**Product brief: 2.5-inch cinewhoop FPV drone**

**Who and why**
- For film schools, media labs and small video shops that order from our catalogue.
- They need a small guarded quadcopter, flown through goggles, for slow filming close to people and furniture.

**It must carry and fit**
- 4S battery, 14.8 V, 650 to 850 mAh, 95 g, with an XT60 plug
- Stripped action camera, 30 g, on standard fingers with an M5 bolt
- Digital video set: camera 20 mm wide with M2 side holes; transmitter 32.5 x 30.5 x 14.5 mm, M1.6 holes on a 25.5 mm square
- 2.4 GHz radio link

**Targets**
- No more than 180 x 180 mm in plan and 85 mm high
- No more than 230 g without battery
- Full thrust at least three times the take-off weight
- At least 4 minutes of gentle flight
- Flight camera set by hand from level to 30 degrees up, and staying there
- Transmitter's USB socket and memory card reached without tools
- Propellers changed with one hand tool

**Knocks it must survive**
- 20 g landing: the battery presses with 19 N
- 100 N upward at the nose
- 30 N sideways on the guard, without touching a blade
- 50 N from the front on the action camera's mount

**Environment**
- Indoors and outdoors, dry, up to 40 °C

**Volume and cost**
- 1,000 a year
- A middle-priced product: sound parts, no luxury

**Our shop**
- A small maker of plastic and light metal goods
- We can't cut carbon laminate, and our printers run rigid plastics only

**Design reasoning**

**What the brief asks of the airframe**

Take-off mass is taken as 206 g of craft before wires, 95 g of battery and 30 g of action camera: 331 g, or 3.25 N. Three times that is 9.7 N, so each rotor must give at least 2.4 N. The knocks are far larger than the flight loads. The nose sees 100 N and a motor lifts less than 4 N, so crashes size the frame.

**Propellers under the deck**

With the propellers above the deck, the battery is in their way. A 26 x 47 mm battery seat in the middle has its corners 30.3 mm from the nearest rotor axis, while the blades sweep 31.5 mm. The battery would have to stand above the guard. I hang the motors upside down under one flat plate instead. The battery, camera and action camera then share a clear deck, and the guard lies below the lens.

The motors stand 78 mm apart both ways. The transmitter decides this, because it sits low in the middle, between the four rings. At the top the rings open to a radius of 38.3 mm, which comes within 16.9 mm of the centre. At 76 mm spacing that would be 15.4 mm, less than half the transmitter's 32.5 mm length. The transmitter is turned 45 degrees so that its flat sides face the rings; set square, its corners would run into them.

**The deck plate**

The plate is 3 mm aluminium 7075-T6, laser cut, drilled and black anodised. At the nose, 100 N acts 18.7 mm from the section through a camera bracket's hole. The inner strip there has 7.2 mm of metal: 1,870 N·mm / (7.2 x 3² / 6) = 173 MPa, without help from the outer strip. The alloy yields near 500 MPa. A 2 mm plate would see 390 MPa, too close for a crash. A moulded polycarbonate frame of this thickness would break, at about 60 MPa, and bend some thirty times as far.

**Rings that merge into one guard**

Each ring has a 1.4 mm wall and a 34 mm bore radius at its narrowest, 2.5 mm outside the blade sweep. The lips are 79.4 mm across on 78 mm centres, so they merge and the guard is one injection moulding in clear polycarbonate. Bridge walls between the rings meet them with 0.75 mm radii, because a sharp corner would start a crack. Walls have 1 degree of draft.

Seven aluminium standoffs, 14 mm long, hang the guard around the propellers. They are turned from 3.5 mm bar and tapped M2 at both ends.

**Rotor drive**

I buy 1405 motors of 4,800 rpm/V, which give 2 mN·m per ampere. Full throttle is about 58,000 rpm, 3.6 N and 13 A. That takes 0.026 N·m against a peak of 0.030 and a steady rating of 0.018, so full throttle is for short bursts, and 58,000 / 4,800 = 12.1 V of the battery's 14.8 V. There is no gearing. The shaft runs in two 2 x 5 x 2.5 mm ball bearings, and thrust presses the cap onto the lower one. Two M2 screws take the torque into each three-blade 63 mm propeller.

**One board in a 13.7 mm gap**

Between the plate and the transmitter's top there are 13.7 mm. One board for flight control and all four motor drives hangs there on silicone grommets, and its screw tips end 0.7 mm above the transmitter. A separate drive board, another 6.8 mm with its grommets, wouldn't fit. The board is also turned 45 degrees, so each edge faces a motor.

**A camera held by friction**

The camera turns on two M2 screws through soft brackets. Each screw squeezes its boss by 0.7 mm, an estimated 40 N. With a friction of 0.3 at a 2 mm radius, both sides hold 48 N·mm. At 20 g the 8.3 g camera, with its centre taken 5 mm off the pivot, asks for 8 N·mm. The squeezed TPU creeps, so the grip left after long storage at 40 °C is still to be measured. The stops lie at 9 degrees down and 44 up.

**Soft mounts with metal load paths**

The camera brackets, action camera mount, aerial holder and dipole fork are moulded in TPU, since we can't print it. The tail collar is cut from TPU tube. TPU creeps under a screw, so where a standoff's screw passes through a mount, a steel sleeve takes the clamping force.

The action camera's 50 N acts 10.3 mm above the deck. About the mount's rear edge that is 515 N·mm / 12.7 mm = 41 N, or 20 N on each front screw.

**The warm belly**

The transmitter is screwed to a 1.5 mm aluminium belly plate, with a 22 mm window for air. Four spacers hold this plate under the guard. With the transmitter left on, the plate may reach 86 °C after ten minutes on the bench, by estimate, so they are printed in ASA, a rigid plastic that we can print. Metal that hot burns a hand, so the control board must cut the transmitter's supply on the ground. This isn't in the model yet: the transmitter hangs straight on the battery rail, and the board needs a supply switch before release. A switch on the radio is to turn it on when the goggles are ready. It is to go off after 30 s without a take-off, and at once when the motors are disarmed. In 30 s its 9 W put 270 J into 34.5 g of transmitter and plate. Taken as aluminium, at 0.9 J/g per °C, they warm by 9 °C, from 40 to 49 °C; bare metal burns from about 51 °C if it is held for a minute. A second start straight after the first may bring 58 °C, which can burn, so the board must also block a restart until the plate has cooled, and the user's instructions must say to let it cool before it is held. Before release this is to be tried at 40 °C, on the bench with repeated starts and after landing. A 26 mm wide cut in guard and belly plate leaves room for a USB-C plug and a fingertip on the card.

**Wires and aerials**

The battery leads rise through the left rear window. A cable tie holds them to a standoff, so a pull on the plug doesn't reach the solder. The capacitor is tied to the same standoff. Motor wires run in flat sleeves under the arms. The three leads to the transmitter have plugs, and enough spare length for the belly to hang 30 mm low. The video aerial leans 15 degrees back at the tail. The radio's 58 mm dipole lies across the rear in a fork.

**Assembly and service**

1. Motors, wire sleeves and receiver go under the plate.
2. The board follows with its leads on, and the motor wires are soldered from below.
3. Camera, mounts, standoffs, aerials and ties are fitted.
4. The guard goes on from below, then the belly with its transmitter.
5. Propellers, battery pad and strap come last.

Four screws release the belly. Liquid thread lock cracks polycarbonate, so the guard's screws have dry nylon patches and are only nipped up.

**Check against the brief**

- **Plan, 180 x 180 mm:** met. It is 160.5 mm long over the dipole fork and 157.4 mm wide.
- **Height, 85 mm:** met, 74 mm to the aerial's tip.
- **Mass, 230 g:** to be weighed. The specification is 197 g; the pieces add up to an estimated 206 g before wires.
- **Thrust:** to be tested. 4 x 3.6 N / 3.25 N gives 4.4 times the weight.
- **Flight time, 4 minutes:** to be tested. Hovering takes an estimated 7.3 A, so 80 % of 650 mAh lasts 4.3 minutes.
- **Tilt, 0 to 30 degrees:** range met; friction to be tested.
- **USB and card without tools:** met, as the cut is 26 mm wide and the plug 12.35 mm.
- **Propeller change with one tool:** met, two hex socket screws each.
- **19 N from the battery and 50 N on the mount:** to be tested.
- **100 N at the nose:** met for the plate, at 173 MPa; the whole nose is to be tested.
- **30 N on the guard:** to be tested. The estimate is 1.9 mm of movement, which leaves about 0.6 mm to the blades.
- **Video set, battery plug and M5 fingers:** met. The transmitter's well is 33.7 mm square, the camera's brackets stand 20 mm apart, and the fingers are 3 mm thick with 3.2 mm gaps.
- **Battery fit and radio link:** to be tested; the pack's outline must first be asked for.
- **Dry use at 40 °C:** to be tested. The board relies on the propellers' draught and would overheat at full throttle in still air.
- **Cost:** not costed. Moulds, parts and work have to be priced for 1,000 a year.

The roots of the guard's screw bosses are sharp. A crack there could loosen the guard that keeps the blades off people, so they need a radius before the guard's mould is cut. This need is missed. The bosses run into the curved ring walls, and lower down the two at the nose stand only 0.2 mm from them, too close for a radius in between. Where these bosses can stand, or how they join the walls, has to be worked out first. The model still has the sharp roots.

Two other weak spots stay open. The fork stands 3 mm behind the guard and takes the first knock there, so the dipole needs a place within the guard's outline. There is no fuse; pulling the plug is the only full cut-off. A short could start a fire, so a fuse that carries the 52 A of full throttle has to be chosen and fitted.

design.py (build123d, millimetres) builds the pieces and their assembly, and ends with product, the parts list, where each made piece names the folder of its shop programs. Its other words: bodies: what moves as one, the first standing still; joins: how the copies of a body hold; joints: a tree, each at 0 in the pose drawn; holds_by: the pair that keeps a setting, or hand, or load; stops: copies that meet at the end of a range; cables: drawn only; order: each copy with the way it comes from, and how far; show: about six seconds of the product at work; in_place: wound, tied or threaded where it sits; yearly: how many are made in a year; spec: the ratings, loads, sizes and flows of such a product; drives: what moves each axis; tools: tool points with their payload; balances: it walks, flies, swims or balances. Part 1 of 2:

FILE: design.py
"""A 2.5-inch guarded pusher quadcopter. The nose points to -x."""
from math import atan2, cos, degrees, hypot, isclose, pi, radians, sin, sqrt, tan

from build123d import *


# ---- Fasteners
M2, M2_PITCH, M2_CORE, M2_CLEAR = 2, 0.4, 1.6, 2.2
M1_6, M1_6_PITCH, M1_6_CLEAR = 1.6, 0.35, 1.8
PRINTED_CLEAR = 2.4  # M2 hole in a printed piece
SOFT_SQUEEZE, SOFT_FIT = 0.3, 0.2  # how far a screw head sinks into TPU; how much smaller a TPU bore is than what it grips
LIMITER_D = 2.8  # a steel sleeve takes the pull of each post's screw that passes through TPU
BUTTON_D, BUTTON_H, BUTTON_KEY = 3.5, 1.3, 1.3  # ISO 7380 M2
CAP_D, CAP_H, CAP_KEY = 3.8, 2, 1.5  # ISO 4762 M2
PAN_D, PAN_H = 3.2, 1.3  # ISO 7045 M1.6
NUT_AF, NUT_H, NUT_COLLAR = 4, 1.6, 0.6  # ISO 10511 M2

# ---- Heights, from the belly screws up
BELLY_T, SPACER_H, BOSS_DROP, RING_H, STANDOFF_L, PLATE_T = 1.5, 4.2, 0.5, 9.5, 14, 3
BELLY_Z = BUTTON_H
SPACER_Z = BELLY_Z + BELLY_T
GUARD_Z = SPACER_Z + SPACER_H + BOSS_DROP
STANDOFF_Z = GUARD_Z + RING_H
PLATE_Z = STANDOFF_Z + STANDOFF_L
DECK_Z = PLATE_Z + PLATE_T

# ---- Plan
ARM = 39  # from the centre to each motor, along and across
ROTORS = {  # place, spin seen from above, angle of one blade
    "front left": (-ARM, -ARM, 1, 30),
    "rear left": (ARM, -ARM, -1, 20),
    "rear right": (ARM, ARM, 1, 75),
    "front right": (-ARM, ARM, -1, 80),
}
MOTORS = [(x, y) for x, y, _, _ in ROTORS.values()]
NOSE_X, NOSE_Y, CENTRE_X, SIDE_Y, TAIL_X = -66.5, 12.5, 27.5, 36, 58.5
NOSE_POSTS = [(NOSE_X, -NOSE_Y), (NOSE_X, NOSE_Y)]
BELLY_POSTS = [(-CENTRE_X, 0), (CENTRE_X, 0), (0, -SIDE_Y), (0, SIDE_Y)]
OUTER_POSTS = [*NOSE_POSTS, (TAIL_X, 0)]
POSTS = [*BELLY_POSTS, *OUTER_POSTS]
STACK, STACK_TURN = 25.5, 45  # the 25.5 x 25.5 flight stack pattern, set as a diamond
STACK_R = STACK / sqrt(2)
STACK_HOLES = [(-STACK_R, 0), (STACK_R, 0), (0, -STACK_R), (0, STACK_R)]

# ---- Standoff
STANDOFF_D, STANDOFF_THREAD, STANDOFF_EDGE = 3.5, 6, 0.1

# ---- Motor 1405; heights from its mounting face
MOTOR_PCD, MOTOR_FOOT_T, MOTOR_LOBE_D, MOTOR_HUB_D, MOTOR_NECK_D, MOTOR_NECK_H = 9, 2.4, 3.6, 8.6, 8, 3.8
MOTOR_SCREWS = [(MOTOR_PCD / 2, 0), (0, MOTOR_PCD / 2), (-MOTOR_PCD / 2, 0), (0, -MOTOR_PCD / 2)]
TUBE_D, TUBE_H, TUBE_BORE = 6, 10.9, 4.2  # bearing tube
BEARING_D, BEARING_W, BEARING_RACE, BEARING_SEAT = 5, 2.5, 2.9, 1.2  # MR52ZZ
BEARING_ZS = (BEARING_SEAT, TUBE_H - BEARING_W)
STATOR_D, STATOR_H, STATOR_Z, TEETH = 14, 5, 5.6, 9
YOKE_D, TOOTH_W, SHOE_T, SLOT_W = 7.8, 1.3, 0.6, 0.9
COIL_IN, COIL_OUT, COIL_W, COIL_OVER = 3.9, 6.1, 2.7, 1.4
LEAD_OUT_R, LEAD_OUT_Z = 6.4, 1.2  # where the three wires leave the windings
BELL_D, BELL_Z, BELL_SEAM, BELL_TOP, BELL_WALL = 18.6, 5.4, 11.7, 13.4, 1.1  # the wall is the iron behind the magnets
AIR_GAP, POLES, MAGNET_ARC = 0.15, 12, 25
SEAT_D, SEAT_Z, CAP_CROWN, CAP_T, SPOKES = 9.6, 15.5, 14, 1.1, 6
SHAFT_D, STUD_D, STUD_L, SHAFT_END = 2, 1.5, 4, 0.1
CLIP_D, CLIP_T, CLIP_GROOVE, SHIM_D, SHIM_T = 4, 0.4, 1.5, 3, 0.2  # DIN 6799 1.5
CLIP_Z = BEARING_SEAT - SHIM_T - CLIP_T
KV, VOLTS_NOMINAL, VOLTS_FULL, AMPS_RATED, AMPS_PEAK = 4800, 14.8, 16.8, 9, 15
TORQUE_PER_AMP = 60 / (2 * pi * KV)

# ---- The bought propeller, 63 mm, for the 1.5 mm T-mount. Full throttle: 58,000 rpm, 3.6 N of thrust, 13 A, and 140 N of pull at each blade's root
HUB_D, HUB_H, HUB_BORE, PROP_SCREW_R, BLADES = 10, 5, STUD_D, 2.5, 3
PROP_Z = PLATE_Z - SEAT_Z - HUB_H
TRAILING_EDGE, BLADE_CAMBER = 0.2, 0.04
BLADE = [  # radius, chord, pitch angle, lead of the chord's middle, its height, thickness
    (3.5, 6, 26, 0, 2.2, 3.2),  # the root flares into the hub
    (6, 6.8, 28, 0.1, 2.5, 2.1),
    (9, 8.8, 27, 0.4, 2.8, 1.5),
    (13, 10.8, 23, 0.6, 3, 1.2),
    (19, 11.4, 17, 0.5, 3.4, 0.9),
    (25, 10, 13.5, 0, 3.7, 0.7),
    (29, 7.4, 12, -0.6, 3.8, 0.55),
    (31.4, 3.4, 11, -1.2, 3.8, 0.35),
]

# ---- Guard; heights from the rings' lower edge
DUCT_R, DUCT_WALL, BRIDGE_WALL, DRAFT = 34, 1.4, 1.7, 1
LIP_R, LIP_T, LIP_EDGE, LIP_BLEND = 39.7, 1.4, 0.5, 6
THROAT_H, MOUTH_R, FLARE_H, FLARE_R = 4.6, 38.3, 4.2, 38.7
WAIST_SIDE, WAIST_REAR, WAIST_FRONT, WAIST_INSET = 60.5, 62.5, 70.5, 0.5  # the bridges between the rings
BRIDGE_COVE = 0.75  # half a wall, where a bridge meets the rings and the lip: a sharp corner would start a crack
WEB_IN, WEB_W, NOSE_WEB_END, BUMPER_W, BUMPER_L = 24.5, 20, 53, 3.5, 52
BOSS_D, BOSS_HOLE, OUTER_BOSS_H, PIN_DRAFT = 5.2, 2.4, 7, 0.6
WELL = 33.7  # opening for the video unit

# ---- Camera and its brackets
CAMERA_X, CAMERA_RISE, CAMERA_TILT = -52.8, 2.8, 20
CAMERA_LEAST, CAMERA_MOST, CAMERA_FAST = -9, 44, 30  # where it meets the plate and the mount; the angle for fast flight
CAMERA_Z = DECK_Z + CAMERA_RISE
CAMERA_W, CAMERA_H, CAMERA_FRONT, CAMERA_BACK, CAMERA_SEAM, CAMERA_THREAD = 20, 19, 4, 8, 4.6, 3.5
BARREL_D, BARREL_END, HOOD_END, LENS_D, LENS_SEAT = 17.2, 12.2, 14.4, 13, 11
SHOULDER_L, SHOULDER_D, CASE_SCREW_AT, CASE_SCREW_POCKET = 2.4, 27, (-1.1, 9.6, 7.6), (3.6, 1.8)
OUTLET, OUTLET_Z, CAMERA_LEAD_D = (2.2, 3.6, 3.5), 5, 1.4  # the cover on the camera's back, from which its lead runs down
BRACKET_L, BRACKET_W, BRACKET_T, BRACKET_SCREWS, BRACKET_SCREW_Y = 15.2, 7, 2.7, 10, 3.9
CHEEK_T, CHEEK_H, CHEEK_FOOT, CHEEK_TOP, PIVOT_BOSS_D, PIVOT_RECESS, PIVOT_GRIP = 1.8, 6.2, 10, 6.4, 5.6, 4, 5.5
PIVOT_SQUEEZE = 0.7  # of the soft boss under each camera screw: about 40 N, of which 30 degrees of tilt take off a twentieth
BRACKET_HOLES = [(CAMERA_X + i * BRACKET_SCREWS / 2, j * (CAMERA_W / 2 + BRACKET_SCREW_Y)) for j in (-1, 1) for i in (-1, 1)]

# ---- Accessory mount: action-camera fingers, 3 thick with 3.2 gaps, M5 bolt and nut
MOUNT_X, MOUNT_T, MOUNT_FRONT, MOUNT_REAR, MOUNT_EAR_D = -33.3, 3.3, 8.2, 4.5, 5.4
EYE_H, EYE_D, EYE_HOLE, EYE_FOOT = 10.3, 11.8, 5.2, 3
FINGER_T, FINGER_GAP, NUT_BOSS, POCKET_MOUTH = 3, 3.2, 2.2, 8.3
M5_NUT_AF, POCKET_DEPTH, POCKET_LEAD = 8, 3.7, 0.5  # the pocket grips an ISO 4032 M5 nut by most of its height
KEY_WAY_D = 2.2  # for the hex key of the rear screw
FINGER_SWING = 7.8  # room between the fingers for the camera's own, which end in R7.5
MOUNT_HOLES = [(-37.5, -12), (-37.5, 12)]

# ---- Video aerial and its holder
AERIAL_X, AERIAL_LEAN, STEM_D, STEM_BELOW, AERIAL_NECK, AERIAL_CAP_Z, AERIAL_TOP = 49, 15, 2.5, 2.5, 25, 27.2, 40.2
AERIAL_CAP_D, AERIAL_NECK_D = 10.6, 4.4
HOLDER_T, HOLDER_W, HOLDER_END_D, HOLDER_TUBE_D, HOLDER_TUBE_L, HOLDER_ROOT_D = 2.3, 9, 5.4, 5.4, 12.8, 8.4
HOLDER_SCREW_X = 43  # second screw of the holder
HOLDER_SCREWS = [(HOLDER_SCREW_X - AERIAL_X, 0), (TAIL_X - AERIAL_X, 0)]
HOLDER_SLIT, HOLDER_SLIT_L, HOLDER_BLEND_H = 1, 4.5, 6
HOLDER_SLOT = (2.1, 3.1, 0.2)  # the soft tube's bore is a slot: it passes the U.FL plug on the aerial's lead, and its flats grip the stem
HOLDER_WAIST_Z = HOLDER_TUBE_L - HOLDER_SLIT_L - 0.5  # where the slot is narrowest

# ---- Tail: collar, dipole fork, receiver
COLLAR_D, COLLAR_H = 5.5, 2.5
FORK_RING_D, FORK_H, FORK_ARM_W, FORK_CROTCH, FORK_KNEE, FORK_SPREAD = 7, 3.5, 3.6, 8.5, 16.5, 12
FORK_LUG, LUG_PLAY = (1.8, 6, 1.5), 0.3  # it lies behind the guard's edge, and keeps the fork from turning
DIPOLE_X, DIPOLE_DROP, DIPOLE_D, DIPOLE_L, DIPOLE_EYE_D = 20.8, 5, 2.4, 58, 5  # a half-wave dipole for 2.4 GHz; its ends lie behind the guard
DIPOLE_TIP_D, DIPOLE_TIP_L, DIPOLE_FEED_D, DIPOLE_FEED_L = 3, 4, 3.2, 6
JAW_MOUTH, JAW_LEAD = 1.8, 2.6  # the eyes open downward, and the dipole snaps into them
RECEIVER, RECEIVER_AT = (10, 18, 3), (34.5, 11)

# ---- Main plate: the left half, as corners with their radii
PAD_TIP, PAD_R, PAD_NECK, CUTTER_R = 9.2, 2, 2.7, 1.4
LEAD_BAY_X, LEAD_BAY_Y = MOUNT_X - EYE_D / 2, 2.8  # way for the camera lead through the plate and the foot of the mount
NOTCH_X, NOTCH_Y, WAIST_Y, POINT_R, POINT_ANGLE = -43.8, CAMERA_W / 2 + 0.3, 26.5, 3.3, 30
POINT_Y = SIDE_Y + POINT_R / sin(radians(POINT_ANGLE))
POINT_X = (POINT_Y - WAIST_Y) * tan(radians(POINT_ANGLE))
PLATE_HALF = [
    (LEAD_BAY_X, -LEAD_BAY_Y, CUTTER_R), (NOTCH_X, -LEAD_BAY_Y, 1), (NOTCH_X, -NOTCH_Y, CUTTER_R), (-62, -NOTCH_Y, 2), (-64, -9.5, 2), (-69.3, -9.5, 2.4), (-69.3, -15, 3),
    (-ARM - PAD_TIP + PAD_NECK, -ARM + PAD_NECK, CUTTER_R), (-ARM - PAD_TIP, -ARM, PAD_R), (-ARM, -ARM - PAD_TIP, PAD_R),
    (-ARM + PAD_TIP, -ARM, PAD_R), (-ARM + PAD_TIP - PAD_NECK, -ARM + PAD_NECK, CUTTER_R),
    (-19, -WAIST_Y, 14), (-POINT_X, -WAIST_Y, 8), (0, -POINT_Y, POINT_R), (POINT_X, -WAIST_Y, 8), (19, -WAIST_Y, 14),
    (ARM - PAD_TIP + PAD_NECK, -ARM + PAD_NECK, CUTTER_R), (ARM - PAD_TIP, -ARM, PAD_R), (ARM, -ARM - PAD_TIP, PAD_R),
    (ARM + PAD_TIP, -ARM, PAD_R), (39.5, -30.3, 6), (39.5, -6, 6), (TAIL_X + 3, -3.2, 2.8),
]
FRONT_WINDOW = [(-18, -18.5, CUTTER_R), (-56, -20, CUTTER_R), (-41, -29, 3)]
REAR_WINDOW = [(20, -6.5, 2), (35, -6.5, 2), (35, -24.5, 2), (20, -17, 2)]
CENTRE_WINDOW, CLIP_RELIEF_D, STEM_HOLE_D = (19, 27, 6), 4.3, 4.3
STRAP_SLOT_X, STRAP_SLOT = 14.4, (12.8, 2.6)

# ---- Belly plate, one quarter
BELLY_TIP, SPACER_D, BELLY_WINDOW_D = 4, 8, 22
BELLY_QUARTER = [(CENTRE_X + BELLY_TIP, BELLY_TIP, 3.8), (22, 7.5, 12), (7.5, 22, 15), (BELLY_TIP, SIDE_Y + BELLY_TIP, 3.8)]

# ---- Video unit, with M1.6 holes on the 25.5 square
VIDEO, VIDEO_CORNER, VIDEO_THREAD = (32.5, 30.5, 14.5), 3, 3.5
VIDEO_TOP = SPACER_Z + VIDEO[2]
USB_X, CARD_X, PORT_Z = 6.2, -5.3, 2.2  # USB-C and microSD, between two screws on the side toward the front right duct
PORT_WAY, PORT_WAY_H = 26, 3.4  # guard and belly plate leave room for a USB-C plug of 12.35 x 6.5 and for a fingertip on the card
PLUG, PLUG_SUNK, PLUG_PITCH, PLUG_GRIP = (7, 2.8, 5), 4, 1, 0.06  # JST SH, six ways
SOCKET_AT, SOCKET_DROP, REBATE_W, REBATE_H = (4, -9), 2.2, 10, 4  # its socket faces sideways, in a rebate of the unit's upper edge
COAX_PLUG, COAX_PLUG_AT, COAX_SUNK = (3, 7, 2.4), (3, 8), 0.9  # the camera's micro-coaxial plug
UFL_D, UFL_H, UFL_CAP_D, UFL_CAP_H, UFL_TAIL, UFL_AT = 2, 1.3, 2.9, 2, 3, (13, 7)  # the aerial's U.FL socket and plug

# ---- Control board; x and y are the board's own
BOARD, BOARD_T, BOARD_CORNER, BOARD_HOLE = 36, 1.6, 3, 3
GROMMET_D, GROMMET_LONG, GROMMET_SHORT = 4.6, 5.2, 2.2
BOARD_Z = PLATE_Z - GROMMET_LONG - BOARD_T
TAB_FROM, TAB_TO, TAB_OUT = 0.6, 12.6, 21.5  # one tab for the battery lead, one for the USB socket, which takes an angled plug
TONGUE_TO, TONGUE_OUT = 6.3, 28.2  # the battery tab runs on past the current shunt
BATTERY_PADS, BATTERY_HOLE = {"minus": (3.4, -25.5), "plus": (9.2, -19)}, 2.8
CAPACITOR_PADS = {"minus": (3.1, -19), "plus": (7.4, -15.6)}  # on the underside
PHASE_EDGE, PHASE_PADS, PHASE_HOLE = 16.4, (-7.8, -4.2, -0.6), 1.1  # the same on all four edges
PHASE_SIDES = {"rear left": 0, "rear right": 90, "front right": 180, "front left": 270}  # the edge that faces each motor
WIRE_PITCH, SIGNAL_WIRE_D = 1.3, 0.85
VIDEO_PADS = [(-16.6, -2 - k * WIRE_PITCH) for k in range(6)]
RECEIVER_PADS = [(-14.4, -3.3 - k * WIRE_PITCH) for k in range(4)]
CAPACITOR_D, CAPACITOR_L, CAPACITOR_AT, LEG_PITCH = 10, 16, (25.7, -8, BOARD_Z - 1.6), 5
BOOT_D, BOOT_L, BOOT_DROOP, CAPACITOR_LEAD_D = 2, 2.6, 25, 1.3  # heat-shrink boots cover its clipped legs, which go on as limp silicone wires
TIE_W, TIE_T = 2.5, 0.8  # cable ties hold the capacitor and the battery lead to the standoff beside them
LEAD_TIE_AT, LEAD_TIE_WAY = Vector(26.3, -13.4, 31.5), Vector(1, -0.3, 0.7)  # in the left rear window

# ---- Wire sleeves, battery pad, strap, battery plug
SLEEVE_FROM, SLEEVE_L, SLEEVE_W, SLEEVE_H, SLEEVE_WALL, MOTOR_WIRE_D = 26, 21, 5, 2.4, 0.6, 1.1
WRAP_L, WRAP_STEP, WRAP_BANDS = 9, 0.2, 3  # toward the motor it is shrunk tight, in bands
PAD, PAD_CORNER, PAD_HOLE_D, PAD_SCREW_HOLE = (26, 47, 2.5), 1.5, 16, 4.5
STRAP_W, STRAP_T, BUCKLE_WIRE, BUCKLE_LOW, BUCKLE_HIGH, STRAP_EYE_D = 10, 2.2, 1.5, (-21, 50.2), (-25.6, 55.9), 5
STRAP_FRONT = [(-STRAP_SLOT_X, DECK_Z), (-15.3, 36), (-17.6, 39.5), (-19.5, 45), (-20.5, 48.5)]
STRAP_REAR = [(STRAP_SLOT_X, DECK_Z), (15.1, 36.5), (16.2, 40.5), (14.4, 45.9), (9.6, 50), (2.4, 52.6), (-7, 54.2), (-16.6, 54.5), (-24, 53.9),
              (-31.8, 52.6), (-37.2, 51.7), (-42, 52.9), (-44.2, 56.7), (-42, 60.7), (-37.1, 62.1), (-31.7, 61), (-26, 59.2)]
STRAP_TAIL = [STRAP_REAR[-1], (-16.6, 56.7), (-7, 56.2), (2.6, 54.6), (9.8, 52.4), (15.3, 50)]
XT60_W, XT60_H, XT60_L, XT60_DEEP, XT60_WALL, XT60_PIN_D, XT60_PIN_L, XT60_PITCH = 15.6, 8.2, 14, 8, 0.6, 3.5, 7.8, 7.2
XT60_POLES, SHROUD_L, BATTERY_LEAD_D = (-XT60_PITCH / 2, XT60_PITCH / 2), 10, 3.2
XT60_LUG_L, XT60_LUG_R = 1.8, 5.5
XT60_AT, XT60_YAW, XT60_PITCH_UP, XT60_ROLL = (62.4, -40.6, 46), -46, 8, 8

UP = (Align.CENTER, Align.CENTER, Align.MIN)
DOWN = (Align.CENTER, Align.CENTER, Align.MAX)
ABOVE, BELOW = [0, 0, 1], [0, 0, -1]


def rounded_outline(corners):
    """A face from corners (x, y, radius)."""
    with BuildSketch() as outline:
        with BuildLine():
            FilletPolyline([(x, y) for x, y, _ in corners], radius=[r for _, _, r in corners], close=True)
        make_face()
    face = outline.face()
    return face if face.normal_at().Z > 0 else -face


def mirrored(corners):
    return [(x, -y, r) for x, y, r in reversed(corners)]


def plate_holes():
    """All M2 clearance holes of the main plate."""
    motor_holes = [(x + u, y + v) for x, y in MOTORS for u, v in MOTOR_SCREWS]
    return [*motor_holes, *POSTS, *STACK_HOLES, *BRACKET_HOLES, *MOUNT_HOLES, (HOLDER_SCREW_X, 0)]


STEM_HOLE = (AERIAL_X - 0.4, 0)


def make_main_plate():
    with BuildPart() as plate:
        with BuildSketch():
            add(rounded_outline(PLATE_HALF + mirrored(PLATE_HALF)))
            for window in (FRONT_WINDOW, REAR_WINDOW):
                add(rounded_outline(window), mode=Mode.SUBTRACT)
                add(rounded_outline(mirrored(window)), mode=Mode.SUBTRACT)
            RectangleRounded(*CENTRE_WINDOW, mode=Mode.SUBTRACT)
            with Locations((-STRAP_SLOT_X, 0), (STRAP_SLOT_X, 0)):
                SlotOverall(*STRAP_SLOT, rotation=90, mode=Mode.SUBTRACT)
        extrude(amount=PLATE_T)
        with Locations(*plate_holes()):
            Hole(M2_CLEAR / 2)
        with Locations(*MOTORS):
            Hole(CLIP_RELIEF_D / 2)
        with Locations(STEM_HOLE):
            Hole(STEM_HOLE_D / 2)
    return plate.part


def make_belly_plate():
    half = BELLY_QUARTER + [(-x, y, r) for x, y, r in reversed(BELLY_QUARTER)]
    with BuildPart() as plate:
        with BuildSketch() as outline:
            add(rounded_outline(half + mirrored(half)))
            with Locations(Rot(0, 0, STACK_TURN) * Pos(0, VIDEO[1] / 2)):
                Rectangle(PORT_WAY, PORT_WAY / 2, align=(Align.CENTER, Align.MIN), mode=Mode.SUBTRACT)
            fillet([corner for corner in outline.vertices() if abs(abs(turned((corner.X, corner.Y), -STACK_TURN)[0]) - PORT_WAY / 2) < 0.001 and corner.Y > corner.X], CUTTER_R)
            Circle(BELLY_WINDOW_D / 2, mode=Mode.SUBTRACT)  # air for the video unit
        extrude(amount=BELLY_T)
        with Locations(*BELLY_POSTS):
            Hole(M2_CLEAR / 2)
        with Locations(*STACK_HOLES):
            Hole(M1_6_CLEAR / 2)
    return plate.part


def flared_disc(radius, straight, top_radius, top, beyond):
    """A drafted cylinder that opens like a bell mouth."""
    slope = tan(radians(DRAFT))
    knee = (radius + slope * straight, straight)
    with BuildPart() as disc:
        with BuildSketch(Plane.XZ):
            with BuildLine():
                Polyline((top_radius, top), (top_radius, top + beyond), (0, top + beyond), (0, 0), (radius, 0), knee)
                TangentArc(knee, (top_radius, top), tangent=(slope, 1))
            make_face()
        revolve(axis=Axis.Z)
    return disc.part


def port_notch():
    """The way to the video unit's USB socket and card, under the front right ring."""
    with BuildPart() as notch:
        with BuildSketch(Plane.XY.offset(-1)):
            with Locations(Rot(0, 0, STACK_TURN) * Pos(0, ARM * sqrt(2) - DUCT_R)):
                Rectangle(PORT_WAY, 8)
        extrude(amount=PORT_WAY_H + 1, taper=3 * DRAFT)
    return notch.part


def make_guard():
    lip_z, bridge_h = RING_H - LIP_T, RING_H - LIP_T / 2
    ring = flared_disc(DUCT_R + DUCT_WALL, FLARE_H, FLARE_R, lip_z, LIP_T / 2)
    duct = flared_disc(DUCT_R, THROAT_H, MOUTH_R, RING_H, 1)
    with BuildPart() as guard:
        with BuildSketch(Plane.XY.offset(lip_z)) as lips:
            with Locations(*MOTORS):
                Circle(LIP_R)
            for turn, end in ((0, WAIST_REAR), (90, WAIST_SIDE), (180, NOSE_WEB_END), (270, WAIST_SIDE)):
                with Locations(Rot(0, 0, turn) * Pos((WEB_IN + end) / 2, 0)):
                    Rectangle(end - WEB_IN, WEB_W)
            with Locations((-WAIST_FRONT + BUMPER_W / 2, 0)):
                Rectangle(BUMPER_W, BUMPER_L)
            fillet(lips.face().outer_wire().vertices().filter_by(lambda v: min(abs(v.X), abs(v.Y)) < WEB_W), LIP_BLEND)
        extrude(amount=LIP_T)
        fillet([e for f in guard.faces().filter_by(Axis.Z) for e in f.outer_wire().edges()], LIP_EDGE)
        with Locations(*MOTORS):
            add(ring)
        for turn, end, length in ((0, WAIST_REAR, 30), (90, WAIST_SIDE, 28), (180, WAIST_FRONT, BUMPER_L), (270, WAIST_SIDE, 28)):
            with BuildSketch(Plane.XZ.rotated((0, 0, turn))):  # a wall bridges each waist
                with Locations((end - WAIST_INSET - BRIDGE_WALL / 2, bridge_h / 2)):
                    Trapezoid(BRIDGE_WALL, bridge_h, 90 - DRAFT, rotation=180)
            extrude(amount=length / 2, both=True)
        flanks = guard.faces().filter_by(GeomType.PLANE).filter_by(lambda face: isclose(face.normal_at().Z, -sin(radians(DRAFT))))
        fillet(flanks.edges().filter_by_position(Axis.Z, BRIDGE_COVE, RING_H), BRIDGE_COVE)
        with Locations(*MOTORS):
            add(duct, mode=Mode.SUBTRACT)
        Box(WELL, WELL, 3 * RING_H, rotation=(0, 0, STACK_TURN), mode=Mode.SUBTRACT)
        add(port_notch(), mode=Mode.SUBTRACT)
        for places, height in ((BELLY_POSTS, RING_H + BOSS_DROP), (OUTER_POSTS, OUTER_BOSS_H)):
            with Locations(*[(x, y, RING_H) for x, y in places]):
                Cone(BOSS_D / 2 - height * tan(radians(DRAFT)), BOSS_D / 2, height, align=DOWN)
                Cone(BOSS_HOLE / 2 + height * tan(radians(PIN_DRAFT)), BOSS_HOLE / 2, height, align=DOWN, mode=Mode.SUBTRACT)
    return guard.part


def aerofoil(row):
    """One blade section, of the NACA four-digit family: a round nose and a thin trailing edge."""
    radius, chord, angle, lead, height, thickness = row
    stations = [(1 - cos(k * pi / 10)) / 2 for k in range(11)]
    half = lambda s: 5 * thickness * (0.2969 * sqrt(s) - 0.126 * s - 0.3516 * s**2 + 0.2843 * s**3 - 0.1036 * s**4) + s * TRAILING_EDGE / 2
    point = lambda s, side: (chord * (0.5 - s), BLADE_CAMBER * chord * (4 * s * (1 - s) - 0.5) + side * half(s))
    with BuildSketch(Plane((radius, lead, height), x_dir=(0, cos(radians(angle)), sin(radians(angle))), z_dir=(1, 0, 0))) as section:
        with BuildLine():
            skin = Spline([point(s, -1) for s in stations[:0:-1]] + [point(s, 1) for s in stations])
            Line(skin @ 1, skin @ 0)
        make_face()
    return section.sketch


def make_propeller_ccw():
    sections = [aerofoil(row) for row in BLADE]
    with BuildPart() as blade:
        loft(sections)
    with BuildPart() as prop:
        Cylinder(HUB_D / 2, HUB_H, align=UP, rotation=(0, 0, 180 / BLADES))
        with PolarLocations(0, BLADES):
            add(blade.part)
        Cylinder(HUB_BORE / 2, HUB_H, align=UP, mode=Mode.SUBTRACT)
        with PolarLocations(PROP_SCREW_R, 2):
            Cylinder(M2_CLEAR / 2, HUB_H, align=UP, mode=Mode.SUBTRACT)
    return prop.part


def make_propeller_cw():
    with BuildPart() as prop:
        add(mirror(make_propeller_ccw(), Plane.XZ, mode=Mode.PRIVATE))
    return prop.part


def make_standoff():
    with BuildPart() as standoff:
        Cylinder(STANDOFF_D / 2, STANDOFF_L, align=UP)
        chamfer(standoff.edges().filter_by(GeomType.CIRCLE), STANDOFF_EDGE)
        Cylinder(M2_CORE / 2, STANDOFF_L, align=UP, mode=Mode.SUBTRACT)
        with Locations((0, 0, 0), (0, 0, STANDOFF_L - STANDOFF_THREAD)):
            Cylinder(M2 / 2, STANDOFF_THREAD, align=UP, mode=Mode.SUBTRACT)  # M2 at each end
    return standoff.part


def bush(outside, bore, height, edge):
    with BuildPart() as ring:
        Cylinder(outside / 2, height, align=UP)
        Cylinder(bore / 2, height, align=UP, mode=Mode.SUBTRACT)
        if edge:
            chamfer(ring.edges().filter_by(GeomType.CIRCLE).group_by(Axis.Z)[-1], edge)
    return ring.part


def make_belly_spacer():
    return bush(SPACER_D, PRINTED_CLEAR, SPACER_H, 0.4)


def make_tail_collar():
    return bush(COLLAR_D, STANDOFF_D - SOFT_FIT, COLLAR_H, 0)


def make_limiter(length):
    return bush(LIMITER_D, M2_CLEAR, length, 0)


def pivot_hole(end=BRACKET_W):
    """The camera screw's hole through the bracket, and the recess for its head."""
    seat = PIVOT_GRIP + PIVOT_SQUEEZE
    with BuildPart() as hole:
        with Locations(Plane((0, seat, CAMERA_RISE), z_dir=(0, 1, 0))):
            Cylinder(M2_CLEAR / 2, seat, align=DOWN)
            Cylinder(PIVOT_RECESS / 2, end - seat, align=UP)
    return hole.part


def make_camera_bracket():
    """The face at y = 0 lies against the camera."""
    with BuildPart() as bracket:
        with BuildSketch() as foot:
            Rectangle(BRACKET_L, BRACKET_W, align=(Align.CENTER, Align.MIN))
            chamfer(foot.vertices().group_by(Axis.Y)[-1], 1.2)
        extrude(amount=BRACKET_T)
        with BuildSketch(Plane.XZ):
            Polygon((-CHEEK_FOOT / 2, 0), (CHEEK_FOOT / 2, 0), (CHEEK_FOOT / 2, BRACKET_T), (CHEEK_TOP / 2, CHEEK_H), (-CHEEK_TOP / 2, CHEEK_H), (-CHEEK_FOOT / 2, BRACKET_T), align=None)
        extrude(amount=-CHEEK_T)
        with BuildSketch(Plane.XZ):
            with Locations((0, CAMERA_RISE + 0.1)):
                Circle(PIVOT_BOSS_D / 2)
        extrude(amount=-BRACKET_W)
        add(pivot_hole(), mode=Mode.SUBTRACT)
        with Locations((-BRACKET_SCREWS / 2, BRACKET_SCREW_Y, BRACKET_T), (BRACKET_SCREWS / 2, BRACKET_SCREW_Y, BRACKET_T)):
            Hole(M2_CLEAR / 2, BRACKET_T)
    return bracket.part


FINGERS_HALF = 1.5 * FINGER_T + FINGER_GAP


def finger_outline():
    with BuildSketch() as outline:
        with BuildLine():
            eye = CenterArc((0, EYE_H), EYE_D / 2, -25, 205)
            Polyline(eye @ 1, (-EYE_D / 2, MOUNT_T), (EYE_FOOT, MOUNT_T), eye @ 0)
        make_face()
    return outline.sketch


def bolt_way():
    """The M5 bolt's hole through the fingers, and the nut's pocket with its lead-in."""
    face, grip = FINGERS_HALF + NUT_BOSS, M5_NUT_AF - SOFT_FIT
    with BuildPart() as way:
        with BuildSketch(Plane.XZ):
            with Locations((0, EYE_H)):
                Circle(EYE_HOLE / 2)
        extrude(amount=face, both=True)
        for depth, across in ((0, POCKET_MOUTH), (POCKET_LEAD, grip), (POCKET_DEPTH, grip)):
            with BuildSketch(Plane.XZ.offset(face - depth)):
                with Locations((0, EYE_H)):
                    RegularPolygon(across / 2, 6, major_radius=False)
        loft(ruled=True)
    return way.part


def make_accessory_mount():
    half = FINGERS_HALF
    ears = [(x - MOUNT_X, y) for x, y in MOUNT_HOLES]
    rear_screw = (-CENTRE_X - MOUNT_X, 0)
    finger = finger_outline()
    with BuildPart() as mount:
        with BuildSketch():
            with Locations(((MOUNT_REAR - MOUNT_FRONT) / 2, 0)):
                RectangleRounded(MOUNT_FRONT + MOUNT_REAR, 2 * (half + NUT_BOSS), 1.5)
            with Locations((ears[0][0], 0)):
                SlotCenterToCenter(ears[1][1] - ears[0][1], MOUNT_EAR_D, rotation=90)
            with Locations((rear_screw[0] / 2, 0)):
                SlotCenterToCenter(rear_screw[0], MOUNT_EAR_D)
            with Locations((LEAD_BAY_X - MOUNT_X, 0)):
                RectangleRounded(MOUNT_FRONT, 2 * LEAD_BAY_Y, 1, align=(Align.MAX, Align.CENTER), mode=Mode.SUBTRACT)
        extrude(amount=MOUNT_T)
        with Locations(*[(0, side * (FINGER_T + FINGER_GAP) / 2, EYE_H) for side in (-1, 1)]):
            Cylinder(FINGER_SWING, FINGER_GAP, rotation=(90, 0, 0), mode=Mode.SUBTRACT)
        for start, thickness in ((-half - NUT_BOSS, FINGER_T + NUT_BOSS), (-FINGER_T / 2, FINGER_T), (half - FINGER_T, FINGER_T)):
            extrude(Plane.XZ.offset(-start) * finger, amount=thickness, dir=(0, 1, 0))
        add(bolt_way(), mode=Mode.SUBTRACT)
        with Locations(*[(x, y, MOUNT_T) for x, y in ears]):
            Hole(M2_CLEAR / 2, MOUNT_T)
        with Locations(rear_screw):
            Cylinder((LIMITER_D - SOFT_FIT) / 2, MOUNT_T, align=UP, mode=Mode.SUBTRACT)
            Cylinder(KEY_WAY_D / 2, 2 * EYE_H, align=UP, mode=Mode.SUBTRACT)  # the screw's head bends the soft finger aside on its way in
    return mount.part


def holder_bore():
    """The way of the aerial's plug and stem, along the leaning tube."""
    slit_z, top = HOLDER_TUBE_L - HOLDER_SLIT_L, HOLDER_TUBE_L + 1
    with BuildPart() as bore:
        for end in (-HOLDER_T, top):
            with BuildSketch(Plane.XY.offset(HOLDER_WAIST_Z)):
                RectangleRounded(*HOLDER_SLOT)
            extrude(amount=end - HOLDER_WAIST_Z, taper=-DRAFT / 2)
        with BuildSketch(Plane.XZ):  # the round mouth leads the stem in between the flats
            Polygon((0, HOLDER_WAIST_Z), (HOLDER_SLOT[0] / 2 - 0.1, HOLDER_WAIST_Z), (STEM_D / 2, slit_z), (STEM_D / 2 + 0.1, top), (0, top), align=None)
        revolve(axis=Axis.Z)
    return bore.part


def holder_holes():
    """Its two screw holes, square to the foot; the rear one grips a steel sleeve."""
    with BuildPart() as holes:
        for (x, y), d in zip(HOLDER_SCREWS, (M2_CLEAR, LIMITER_D - SOFT_FIT)):
            with Locations((x, y, HOLDER_T)):
                Cylinder(d / 2, HOLDER_T, align=DOWN)
    return holes.part


def make_aerial_holder():
    lean, root_z = Rot(0, AERIAL_LEAN, 0), 1.2
    with BuildPart() as tube:
        with BuildSketch(Plane.XZ):
            with BuildLine():
                knee = (HOLDER_TUBE_D / 2, HOLDER_BLEND_H)
                wall = Polyline((HOLDER_ROOT_D / 2, root_z), (0, root_z), (0, HOLDER_TUBE_L), (HOLDER_TUBE_D / 2 - 0.1, HOLDER_TUBE_L), knee)
                TangentArc(knee, (HOLDER_ROOT_D / 2, root_z), tangent=wall % 1)
            make_face()
        revolve(axis=Axis.Z)
        with Locations((0, 0, HOLDER_TUBE_L)):
            Box(HOLDER_SLIT, HOLDER_TUBE_D, HOLDER_SLIT_L, align=(Align.CENTER, Align.MAX, Align.MAX), mode=Mode.SUBTRACT)
    with BuildPart() as holder:
        with BuildSketch():
            with Locations((-HOLDER_T / 2 * tan(radians(AERIAL_LEAN)), 0)):
                with Locations(*HOLDER_SCREWS):
                    Circle(HOLDER_END_D / 2)
            Circle(HOLDER_W / 2)
            make_hull()
        extrude(amount=HOLDER_T / cos(radians(AERIAL_LEAN)), dir=lean.z_axis.direction)
        with Locations(lean):
            add(tube.part)
            add(holder_bore(), mode=Mode.SUBTRACT)
        add(holder_holes(), mode=Mode.SUBTRACT)
    return holder.part


def make_dipole_fork():
    tip, grip = DIPOLE_X + DIPOLE_EYE_D, DIPOLE_D - SOFT_FIT / 2
    inner, outer = FORK_SPREAD - FORK_ARM_W / 2, FORK_SPREAD + FORK_ARM_W / 2
    arm = [(-1.5, FORK_RING_D / 2 - 0.5), (FORK_KNEE - 3, outer), (tip, outer), (tip, inner), (FORK_KNEE, inner), (FORK_CROTCH, 0), (0, 0)]
    with BuildPart() as fork:
        with BuildSketch(Plane.XZ):
            with BuildLine():
                eye = CenterArc((DIPOLE_X, -DIPOLE_DROP), DIPOLE_EYE_D / 2, 40, -190)
                Polyline(eye @ 1, (FORK_KNEE - 2.5, 0), (-FORK_RING_D, 0), (-FORK_RING_D, FORK_H), (FORK_KNEE, FORK_H), eye @ 0)
            make_face()
            with Locations((DIPOLE_X, -DIPOLE_DROP)):
                Circle(grip / 2, mode=Mode.SUBTRACT)
                Polygon((-JAW_MOUTH / 2, 0), (-JAW_MOUTH / 2, -grip / 2), (-JAW_LEAD / 2, -DIPOLE_EYE_D / 2), (JAW_LEAD / 2, -DIPOLE_EYE_D / 2), (JAW_MOUTH / 2, -grip / 2), (JAW_MOUTH / 2, 0),
                        align=None, mode=Mode.SUBTRACT)
        extrude(amount=outer + 1, both=True)
        with BuildSketch(Plane.XY.offset(FORK_H)):
            Polygon(*reversed(arm), align=None)
            mirror(about=Plane.XZ)
            Circle(FORK_RING_D / 2)
        extrude(amount=-FORK_H - 2 * DIPOLE_DROP, taper=DRAFT, mode=Mode.INTERSECT)
        Cylinder((STANDOFF_D - SOFT_FIT) / 2, FORK_H, align=UP, mode=Mode.SUBTRACT)  # it is pushed onto the tail standoff
        with Locations((WAIST_REAR - TAIL_X + LUG_PLAY, 0, 0)):
            Box(*FORK_LUG, align=(Align.MIN, Align.CENTER, Align.MAX))
    return fork.part


def make_battery_pad():
    with BuildPart() as pad:
        with BuildSketch():
            RectangleRounded(PAD[0], PAD[1], PAD_CORNER)
            Circle(PAD_HOLE_D / 2, mode=Mode.SUBTRACT)
            with Locations(*STACK_HOLES[2:]):
                Circle(PAD_SCREW_HOLE / 2, mode=Mode.SUBTRACT)
        extrude(amount=PAD[2])
    return pad.part


def turned(point, angle):
    x, y = point
    return x * cos(radians(angle)) - y * sin(radians(angle)), x * sin(radians(angle)) + y * cos(radians(angle))


def phase_pads(rotor):
    """The three wire holes of one motor, on the board."""
    return [turned((x, -PHASE_EDGE), PHASE_SIDES[rotor]) for x in PHASE_PADS]


HALF_BOARD = BOARD / 2
BOARD_OUTLINE = [
    (-HALF_BOARD, -HALF_BOARD, BOARD_CORNER), (TAB_FROM, -HALF_BOARD, 1), (TAB_FROM, -TONGUE_OUT, 1.5), (TONGUE_TO, -TONGUE_OUT, 1.5), (TAB_TO, -TAB_OUT, 1.5), (TAB_TO, -HALF_BOARD, 1),
    (HALF_BOARD, -HALF_BOARD, BOARD_CORNER), (HALF_BOARD, HALF_BOARD, BOARD_CORNER),
    (-TAB_FROM, HALF_BOARD, 1), (-TAB_FROM, TAB_OUT, 1), (-TAB_TO, TAB_OUT, 1), (-TAB_TO, HALF_BOARD, 1), (-HALF_BOARD, HALF_BOARD, BOARD_CORNER),
]


def make_control_board():
    with BuildPart() as board:
        with BuildSketch():
            add(rounded_outline(BOARD_OUTLINE))
            with GridLocations(STACK, STACK, 2, 2):
                Circle(BOARD_HOLE / 2, mode=Mode.SUBTRACT)
            with Locations(*BATTERY_PADS.values()):
                Circle(BATTERY_HOLE / 2, mode=Mode.SUBTRACT)
            with Locations(*[pad for rotor in ROTORS for pad in phase_pads(rotor)]):
                Circle(PHASE_HOLE / 2, mode=Mode.SUBTRACT)
        extrude(amount=BOARD_T)
    return board.part


# ---- The bought motor, with its inside


def make_motor_base():
    with BuildPart() as base:
        with BuildSketch() as foot:
            Circle(MOTOR_HUB_D / 2)
            for turn in (0, 90):
                SlotCenterToCenter(MOTOR_PCD, MOTOR_LOBE_D, rotation=turn)
        extrude(amount=MOTOR_FOOT_T)
        with Locations((0, 0, MOTOR_FOOT_T)):
            Cone(MOTOR_NECK_D / 2, MOTOR_NECK_D / 2 - 0.4, MOTOR_NECK_H - MOTOR_FOOT_T, align=UP)
        Cylinder(TUBE_D / 2, TUBE_H, align=UP)
        Cylinder(TUBE_BORE / 2, TUBE_H, align=UP, mode=Mode.SUBTRACT)
        Cylinder(BEARING_D / 2, BEARING_SEAT + BEARING_W, align=UP, mode=Mode.SUBTRACT)
        with Locations((0, 0, BEARING_ZS[1])):
            Cylinder(BEARING_D / 2, BEARING_W, align=UP, mode=Mode.SUBTRACT)
        with Locations(*MOTOR_SCREWS):
            Cylinder(M2 / 2, MOTOR_NECK_H, align=UP, mode=Mode.SUBTRACT)
    return base.part


def make_motor_stator():
    with BuildPart() as stator:
        with BuildSketch(Plane.XY.offset(STATOR_Z)):
            Circle(STATOR_D / 2)
            Circle(STATOR_D / 2 - SHOE_T, mode=Mode.SUBTRACT)
            with PolarLocations(STATOR_D / 2, TEETH, 45 + 180 / TEETH):
                Rectangle(3 * SHOE_T, SLOT_W, mode=Mode.SUBTRACT)
            with PolarLocations(0, TEETH, 45):
                Rectangle(STATOR_D / 2 - SHOE_T / 2, TOOTH_W, align=(Align.MIN, Align.CENTER))
            Circle(YOKE_D / 2)
            Circle(TUBE_D / 2, mode=Mode.SUBTRACT)
        extrude(amount=STATOR_H)
    return stator.part


def make_motor_windings():
    coil_z = STATOR_Z - COIL_OVER
    with BuildPart() as coil:
        with BuildSketch(Plane.YZ.offset(COIL_IN)):
            with Locations((0, STATOR_Z + STATOR_H / 2)):
                RectangleRounded(COIL_W, STATOR_H + 2 * COIL_OVER, 1.1)
                Rectangle(TOOTH_W, STATOR_H, mode=Mode.SUBTRACT)
        extrude(amount=COIL_OUT - COIL_IN)
    with BuildPart() as windings:
        with PolarLocations(0, TEETH, 45):
            add(coil.part)
        with BuildSketch(Plane.XY.offset(coil_z + 0.4)):  # the wires that link the coils
            Circle(COIL_IN + 0.7)
            Circle(COIL_IN + 0.2, mode=Mode.SUBTRACT)
        extrude(amount=0.5)
        with BuildSketch(Plane.XY.offset(LEAD_OUT_Z - 0.6)):  # the three ends, brought out between two feet
            with PolarLocations(LEAD_OUT_R - 0.4, 1, 45):
                Rectangle(0.8, 3 * MOTOR_WIRE_D)
        extrude(amount=coil_z - LEAD_OUT_Z + 1)
    return windings.part


def make_bearing_outer():
    with BuildPart() as ring:
        add(bush(BEARING_D, BEARING_RACE + 0.1, BEARING_W, 0))
        with Locations((0, 0, 0), (0, 0, BEARING_W - 0.15)):
            Cylinder(TUBE_BORE / 2, 0.15, align=UP, mode=Mode.SUBTRACT)  # the shields lie below the faces
    return ring.part


def make_bearing_inner():
    return bush(BEARING_RACE, SHAFT_D, BEARING_W, 0)


def make_motor_ring():
    with BuildPart() as ring:
        with Locations((0, 0, BELL_Z)):
            add(bush(BELL_D, BELL_D - 2 * BELL_WALL, BELL_SEAM - BELL_Z, 0.15))
    return ring.part


def make_motor_magnet():
    inside = STATOR_D / 2 + AIR_GAP
    with BuildPart() as magnet:
        with BuildSketch(Plane.XZ):
            with Locations((inside, STATOR_Z)):
                Rectangle(BELL_D / 2 - BELL_WALL - inside, STATOR_H, align=(Align.MIN, Align.MIN))
        revolve(axis=Axis.Z, revolution_arc=MAGNET_ARC)
    return magnet.part


def make_motor_cap():
    r, under = BELL_D / 2, BELL_TOP - CAP_T
    with BuildPart() as cap:
        with BuildSketch(Plane.XZ):
            Polygon((SHAFT_D / 2, TUBE_H), (BEARING_RACE / 2, TUBE_H), (BEARING_RACE / 2, under), (r - 1.6, under), (r - 1.2, BELL_SEAM), (r, BELL_SEAM),
                    (r, BELL_TOP - 0.2), (r - 0.2, BELL_TOP), (SEAT_D / 2, CAP_CROWN), (SEAT_D / 2, SEAT_Z), (SHAFT_D / 2, SEAT_Z), align=None)
        revolve(axis=Axis.Z)
        with BuildSketch(Plane.XY.offset(under)):  # cooling windows between the spokes
            with PolarLocations((r + SEAT_D / 2) / 2 - 0.6, SPOKES, 30):
                RectangleRounded(2.4, 4.4, 1)
        extrude(amount=SEAT_Z - under, mode=Mode.SUBTRACT)
        with Locations((-PROP_SCREW_R, 0, under), (PROP_SCREW_R, 0, under)):
            Cylinder(M2 / 2, SEAT_Z - under, align=UP, mode=Mode.SUBTRACT)
    return cap.part


def make_motor_shaft():
    with BuildPart() as shaft:
        with Locations((0, 0, SHAFT_END)):
            Cylinder(SHAFT_D / 2, SEAT_Z - SHAFT_END, align=UP)
        with Locations((0, 0, SEAT_Z)):
            Cylinder(STUD_D / 2, STUD_L, align=UP)
        chamfer(shaft.edges().group_by(Axis.Z)[-1], 0.3)
        with Locations((0, 0, CLIP_Z)):
            add(bush(CLIP_D, CLIP_GROOVE, CLIP_T, 0), mode=Mode.SUBTRACT)
    return shaft.part


def make_motor_clip():
    with BuildPart() as clip:
        with BuildSketch(Plane.XY.offset(CLIP_Z)):
            Circle(CLIP_D / 2)
            Circle(CLIP_GROOVE / 2, mode=Mode.SUBTRACT)
            Polygon((0, -0.5), (CLIP_D, -1.3), (CLIP_D, 1.3), (0, 0.5), align=None, mode=Mode.SUBTRACT)
        extrude(amount=CLIP_T)
    return clip.part


def make_motor_shim():
    return bush(SHIM_D, SHAFT_D, SHIM_T, 0)


# ---- Other bought units


def make_camera():
    """It looks along -x; the pivot is the y axis."""
    with BuildPart() as camera:
        with BuildSketch(Plane.YZ.offset(-CAMERA_FRONT)):
            RectangleRounded(CAMERA_W, CAMERA_H, 2.5)
        extrude(amount=CAMERA_FRONT + CAMERA_BACK)
        chamfer(camera.faces().sort_by(Axis.X)[-1].edges(), 0.5)
        with BuildSketch():  # the shoulder from the round hood to the square body
            Polygon((-CAMERA_FRONT, BARREL_D / 2), (SHOULDER_L - CAMERA_FRONT, SHOULDER_D / 2), (-CAMERA_FRONT, SHOULDER_D / 2), align=None)
        revolve(axis=Axis.X, mode=Mode.SUBTRACT)
        for x, width, depth in ((CAMERA_SEAM, 0.5, 0.3), (-0.3, 0.2, 0.15)):  # seams of the rear cover and of the lens housing
            with BuildSketch(Plane.YZ.offset(x)):
                Rectangle(2 * CAMERA_W, 2 * CAMERA_H)
                RectangleRounded(CAMERA_W - 2 * depth, CAMERA_H - 2 * depth, 2.5 - depth, mode=Mode.SUBTRACT)
                if x < 0:
                    Rectangle(2 * CAMERA_W, PIVOT_BOSS_D, mode=Mode.SUBTRACT)
            extrude(amount=width, mode=Mode.SUBTRACT)
        with BuildSketch(Plane.YZ.offset(-CAMERA_FRONT)):
            Circle(BARREL_D / 2)
            with PolarLocations(BARREL_D / 2, 4, 45):  # the hood's seams
                Rectangle(0.3, 0.2, mode=Mode.SUBTRACT)
        extrude(amount=CAMERA_FRONT - HOOD_END)
        with BuildSketch(Plane.XZ):  # the hood keeps a petal above and one below
            Polygon((-BARREL_END, -6), (-BARREL_END, 6), (-HOOD_END, 8), (-HOOD_END - 1, 8), (-HOOD_END - 1, -8), (-HOOD_END, -8), align=None)
        extrude(amount=BARREL_D, both=True, mode=Mode.SUBTRACT)
        with BuildSketch(Plane.YZ.offset(-LENS_SEAT)):
            Circle(BARREL_D / 2 - 1)
        extrude(amount=LENS_SEAT - HOOD_END, mode=Mode.SUBTRACT)
        for side in (-1, 1):
            with Locations(Plane((0, side * CAMERA_W / 2, 0), z_dir=(0, side, 0))):
                Hole(M2 / 2, CAMERA_THREAD)
        x, y, z = CASE_SCREW_AT
        with Locations(*[(x, i * y, j * z) for i in (-1, 1) for j in (-1, 1)]):  # pockets of the case screws, at the corners
            Cylinder(CASE_SCREW_POCKET[0] / 2, CASE_SCREW_POCKET[1], rotation=(0, 90, 0), mode=Mode.SUBTRACT)
        with BuildSketch(Plane.XZ) as outlet:
            with Locations((CAMERA_BACK, OUTLET_Z)):
                Rectangle(OUTLET[0], OUTLET[2], align=(Align.MIN, Align.MIN))
            fillet(outlet.vertices().group_by(Axis.X)[-1].sort_by(Axis.Y)[-1], OUTLET[0] - 0.2)
        extrude(amount=OUTLET[1] / 2, both=True)
    return camera.part


def make_camera_lens():
    with BuildPart() as lens:
        with BuildSketch():
            with BuildLine():
                Polyline((-BARREL_END, 0), (-LENS_SEAT, 0), (-LENS_SEAT, LENS_D / 2), (-LENS_SEAT - 0.3, LENS_D / 2))
                TangentArc((-BARREL_END, 0), (-LENS_SEAT - 0.3, LENS_D / 2), tangent=(0, 1))
            make_face()
        revolve(axis=Axis.X)
    return lens.part

def make_video_unit():
    length, width, height = VIDEO
    with BuildPart() as unit:
        with BuildSketch():
            RectangleRounded(length, width, VIDEO_CORNER)
        extrude(amount=height)
        chamfer(unit.faces().filter_by(Axis.Z).edges(), 0.5)
        with Locations((-6, 0, height)):
            with GridLocations(2.4, 0, 5, 1):
                Box(1.2, 22, 1, mode=Mode.SUBTRACT)  # cooling ribs
        with BuildSketch(Plane.XZ.offset(-width / 2)):
            with Locations((USB_X, PORT_Z)):
                SlotOverall(8.4, 2.6)  # USB-C
            with Locations((CARD_X, PORT_Z)):
                Rectangle(11.4, 1)  # microSD
        extrude(amount=6, mode=Mode.SUBTRACT)
        with Locations((*SOCKET_AT, height)):
            Box(REBATE_W, width / 2, REBATE_H, align=(Align.CENTER, Align.MAX, Align.MAX), mode=Mode.SUBTRACT)
        with Locations((*SOCKET_AT, height - SOCKET_DROP)):
            Box(PLUG[0] - PLUG_GRIP, PLUG_SUNK, PLUG[1], align=(Align.CENTER, Align.MIN, Align.CENTER), mode=Mode.SUBTRACT)
        with Locations((*COAX_PLUG_AT, height)):
            Box(COAX_PLUG[0], COAX_PLUG[1] - PLUG_GRIP, COAX_SUNK, align=DOWN, mode=Mode.SUBTRACT)
        with Locations((*UFL_AT, height)):
            Cylinder(UFL_D / 2, UFL_H, align=UP)
        with GridLocations(STACK, STACK, 2, 2):
            Cylinder(M1_6 / 2, VIDEO_THREAD, align=UP, mode=Mode.SUBTRACT)
    return unit.part


def make_video_plug():
    with BuildPart() as plug:
        Box(*PLUG, align=UP)
        chamfer(plug.edges().group_by(Axis.Z)[0], 0.3)
        with Locations((0, PLUG[1] / 2, 0)):
            Box(PLUG[0] - 2, 1, PLUG_SUNK - 1, align=UP, mode=Mode.SUBTRACT)  # its key
    return plug.part


def make_camera_plug():
    with BuildPart() as plug:
        Box(*COAX_PLUG, align=UP)
        chamfer(plug.faces().filter_by(Axis.Z).edges(), 0.3)
    return plug.part


def make_aerial_plug():
    with BuildPart() as plug:
        Cylinder(UFL_CAP_D / 2, UFL_CAP_H, align=UP)
        with Locations((0, 0, UFL_CAP_H)):
            Box(UFL_H, UFL_TAIL, UFL_H, align=(Align.CENTER, Align.MAX, Align.MAX))  # crimped on the lead
        Cylinder((UFL_D - PLUG_GRIP) / 2, UFL_H, align=UP, mode=Mode.SUBTRACT)
    return plug.part


def make_video_aerial():
    r = AERIAL_CAP_D / 2
    with BuildPart() as aerial:
        with BuildSketch(Plane.XZ):
            Polygon((0, -STEM_BELOW), (STEM_D / 2 - 0.3, -STEM_BELOW), (STEM_D / 2, 0.5 - STEM_BELOW), (STEM_D / 2, AERIAL_NECK), (AERIAL_NECK_D / 2 - 0.5, AERIAL_NECK),
                    (AERIAL_NECK_D / 2, AERIAL_NECK + 0.8), (AERIAL_NECK_D / 2, AERIAL_CAP_Z), (r - 0.8, AERIAL_CAP_Z), (r, AERIAL_CAP_Z + 1.4),
                    (r, AERIAL_TOP - 1), (r - 0.8, AERIAL_TOP), (0, AERIAL_TOP), align=None)
        revolve(axis=Axis.Z)
    return aerial.part


def make_receiver():
    with BuildPart() as receiver:
        Box(*RECEIVER, align=DOWN)
        fillet(receiver.edges().filter_by(Axis.Y), 0.8)
    return receiver.part


def make_dipole():
    with BuildPart() as dipole:
        Cylinder(DIPOLE_D / 2, DIPOLE_L, rotation=(90, 0, 0))
        Cylinder(DIPOLE_FEED_D / 2, DIPOLE_FEED_L, rotation=(90, 0, 0))
        with GridLocations(0, DIPOLE_L - DIPOLE_TIP_L, 1, 2):
            Cylinder(DIPOLE_TIP_D / 2, DIPOLE_TIP_L, rotation=(90, 0, 0))
        chamfer(dipole.faces().filter_by(Axis.Y).sort_by(Axis.Y)[::7].edges(), 0.4)
    return dipole.part


def on_board(point, z):
    """A point of the board, in the product."""
    return Vector(*turned(point, STACK_TURN), z)


def boot_place(side):
    """Where a lead leaves the capacitor; it points along z."""
    return Pos(0, side * LEG_PITCH / 2, 0) * Rot(0, -90 - BOOT_DROOP, 0)


def make_capacitor():
    with BuildPart() as capacitor:
        with BuildSketch():
            r = CAPACITOR_D / 2
            Polygon((0, 0), (CAPACITOR_L, 0), (CAPACITOR_L, r - 0.4), (CAPACITOR_L - 0.4, r), (2.6, r), (2, r - 0.4), (1.4, r), (0.4, r), (0, r - 0.4), align=None)
        revolve(axis=Axis.X)
        with Locations(boot_place(-1), boot_place(1)):
            Cylinder(BOOT_D / 2, 2 * BOOT_L)
    return capacitor.part


LEAD_TIE_PLANE = Plane(LEAD_TIE_AT, x_dir=Vector(ABOVE).cross(LEAD_TIE_WAY), z_dir=LEAD_TIE_WAY)


def make_lead_tie():  # one turn round both battery leads and one round the standoff, without its head
    """Its origin lies on the standoff's axis, at the plate's underside."""
    loop = Pos(-CENTRE_X, 0, -PLATE_Z) * LEAD_TIE_PLANE.location
    reach = (loop * Pos(BATTERY_LEAD_D + TIE_T / 2, 0, 0)).position
    with BuildPart() as tie:
        with BuildSketch():
            Circle(STANDOFF_D / 2 + TIE_T)
            SlotCenterPoint((reach.X / 2, reach.Y / 2), (reach.X, reach.Y), 2 * TIE_T)
            Circle(STANDOFF_D / 2, mode=Mode.SUBTRACT)
        extrude(amount=-TIE_W)
        for grow, length, mode in ((TIE_T, TIE_W, Mode.ADD), (0, 3 * TIE_W, Mode.SUBTRACT)):
            with BuildSketch(Plane(loop)):
                SlotCenterToCenter(BATTERY_LEAD_D, BATTERY_LEAD_D + 2 * grow)
            extrude(amount=length / 2, both=True, mode=mode)
    return tie.part


def make_capacitor_tie():  # one turn round the capacitor and one round the standoff, without its head
    with BuildPart() as tie:
        Cylinder(STANDOFF_D / 2 + TIE_T, TIE_W)
        with Locations((TIE_W / 2, CAPACITOR_AT[1], 0)):
            Cylinder(CAPACITOR_D / 2 + TIE_T, TIE_W, rotation=(0, 90, 0))
            Cylinder(CAPACITOR_D / 2, 3 * TIE_W, rotation=(0, 90, 0), mode=Mode.SUBTRACT)
        Cylinder(STANDOFF_D / 2, 2 * CAPACITOR_D, mode=Mode.SUBTRACT)
    return tie.part


def make_grommet():
    """Its waist stands on z = 0."""
    with BuildPart() as grommet:
        with Locations((0, 0, -GROMMET_SHORT)):
            Cylinder(GROMMET_D / 2, GROMMET_SHORT + BOARD_T + GROMMET_LONG, align=UP)
        chamfer(grommet.edges().filter_by(GeomType.CIRCLE), 0.4)
        add(bush(2 * GROMMET_D, BOARD_HOLE, BOARD_T, 0), mode=Mode.SUBTRACT)
        Cylinder(M2 / 2, 4 * GROMMET_LONG, mode=Mode.SUBTRACT)
    return grommet.part


def make_wire_sleeve():
    pitch = WRAP_L / WRAP_BANDS
    lengths = [(0, SLEEVE_L - WRAP_L, 0), (0, SLEEVE_L, 1.5 * WRAP_STEP), *[(SLEEVE_L - (k + 0.7) * pitch, 0.7 * pitch, 0.5 * WRAP_STEP) for k in range(WRAP_BANDS)]]
    with BuildPart() as sleeve:
        for start, length, less in lengths:
            with BuildSketch(Plane.YZ.offset(start)):
                RectangleRounded(SLEEVE_W - 2 * less, SLEEVE_H - 2 * less, 1 - less)
            extrude(amount=length)
        with BuildSketch(Plane.YZ):
            RectangleRounded(SLEEVE_W - 2 * SLEEVE_WALL, SLEEVE_H - 2 * SLEEVE_WALL, 0.4)
        extrude(amount=SLEEVE_L, mode=Mode.SUBTRACT)
    return sleeve.part


def band(points, start, end):
    """A length of webbing, seen edge on."""
    middle = Edge.make_spline([Vector(*p) for p in points], [Vector(*start), Vector(*end)])
    steps = [k / (3 * len(points)) for k in range(3 * len(points) + 1)]
    with BuildSketch() as strip:
        with BuildLine():
            left, right = [Spline([middle @ t + (middle % t).cross(Vector(0, 0, side * STRAP_T / 2)) for t in steps]) for side in (-1, 1)]
            Line(left @ 0, right @ 0)
            Line(left @ 1, right @ 1)
        make_face()
    return strip.sketch


def make_strap():
    """Its origin lies on the floor, under the middle of the craft."""
    turn = (1, -0.3)
    with BuildPart() as strap:
        with BuildSketch(Plane.XZ) as side:
            with Locations((0, DECK_Z)):  # it passes under the plate from slot to slot
                Rectangle(2 * STRAP_SLOT_X + STRAP_T, PLATE_T + STRAP_T, align=(Align.CENTER, Align.MAX))
                fillet(side.vertices().group_by(Axis.Y)[0], STRAP_T)
                Rectangle(2 * STRAP_SLOT_X - STRAP_T, PLATE_T, align=(Align.CENTER, Align.MAX), mode=Mode.SUBTRACT)
        extrude(amount=STRAP_W / 2, both=True)
        for length in (band(STRAP_FRONT, (0, 1), (-0.3, 1)), band(STRAP_REAR, (0, 1), turn), band(STRAP_TAIL, turn, (1, -0.45))):
            extrude(Plane.XZ * length, amount=STRAP_W / 2, both=True)
        with Locations(Plane((BUCKLE_LOW[0], 0, BUCKLE_LOW[1]), z_dir=(0, 1, 0))):  # the eye that is sewn round the buckle
            Cylinder(STRAP_EYE_D / 2, STRAP_W)
            Cylinder(BUCKLE_WIRE / 2, STRAP_W, mode=Mode.SUBTRACT)
    return strap.part


def make_buckle():
    span = hypot(BUCKLE_HIGH[0] - BUCKLE_LOW[0], BUCKLE_HIGH[1] - BUCKLE_LOW[1])
    half = STRAP_W / 2 + BUCKLE_WIRE + 0.2
    with BuildPart() as buckle:
        with BuildLine() as loop:
            FilletPolyline((0, -half), (span, -half), (span, half), (0, half), radius=BUCKLE_WIRE, close=True)
        with BuildSketch(Plane(loop.wire() @ 0, z_dir=loop.wire() % 0)):
            Circle(BUCKLE_WIRE / 2)
        sweep(path=loop.wire())
    return buckle.part


def xt60_section(grow):
    """The keyed XT60 outline: square on the plus side, bevelled on the minus side."""
    with BuildSketch() as section:
        Rectangle(XT60_W + 2 * grow, XT60_H + 2 * grow)
        chamfer(section.vertices().group_by(Axis.X)[0], 2.4 + 0.6 * grow)
        fillet(section.vertices(), 0.5)
    return section.sketch
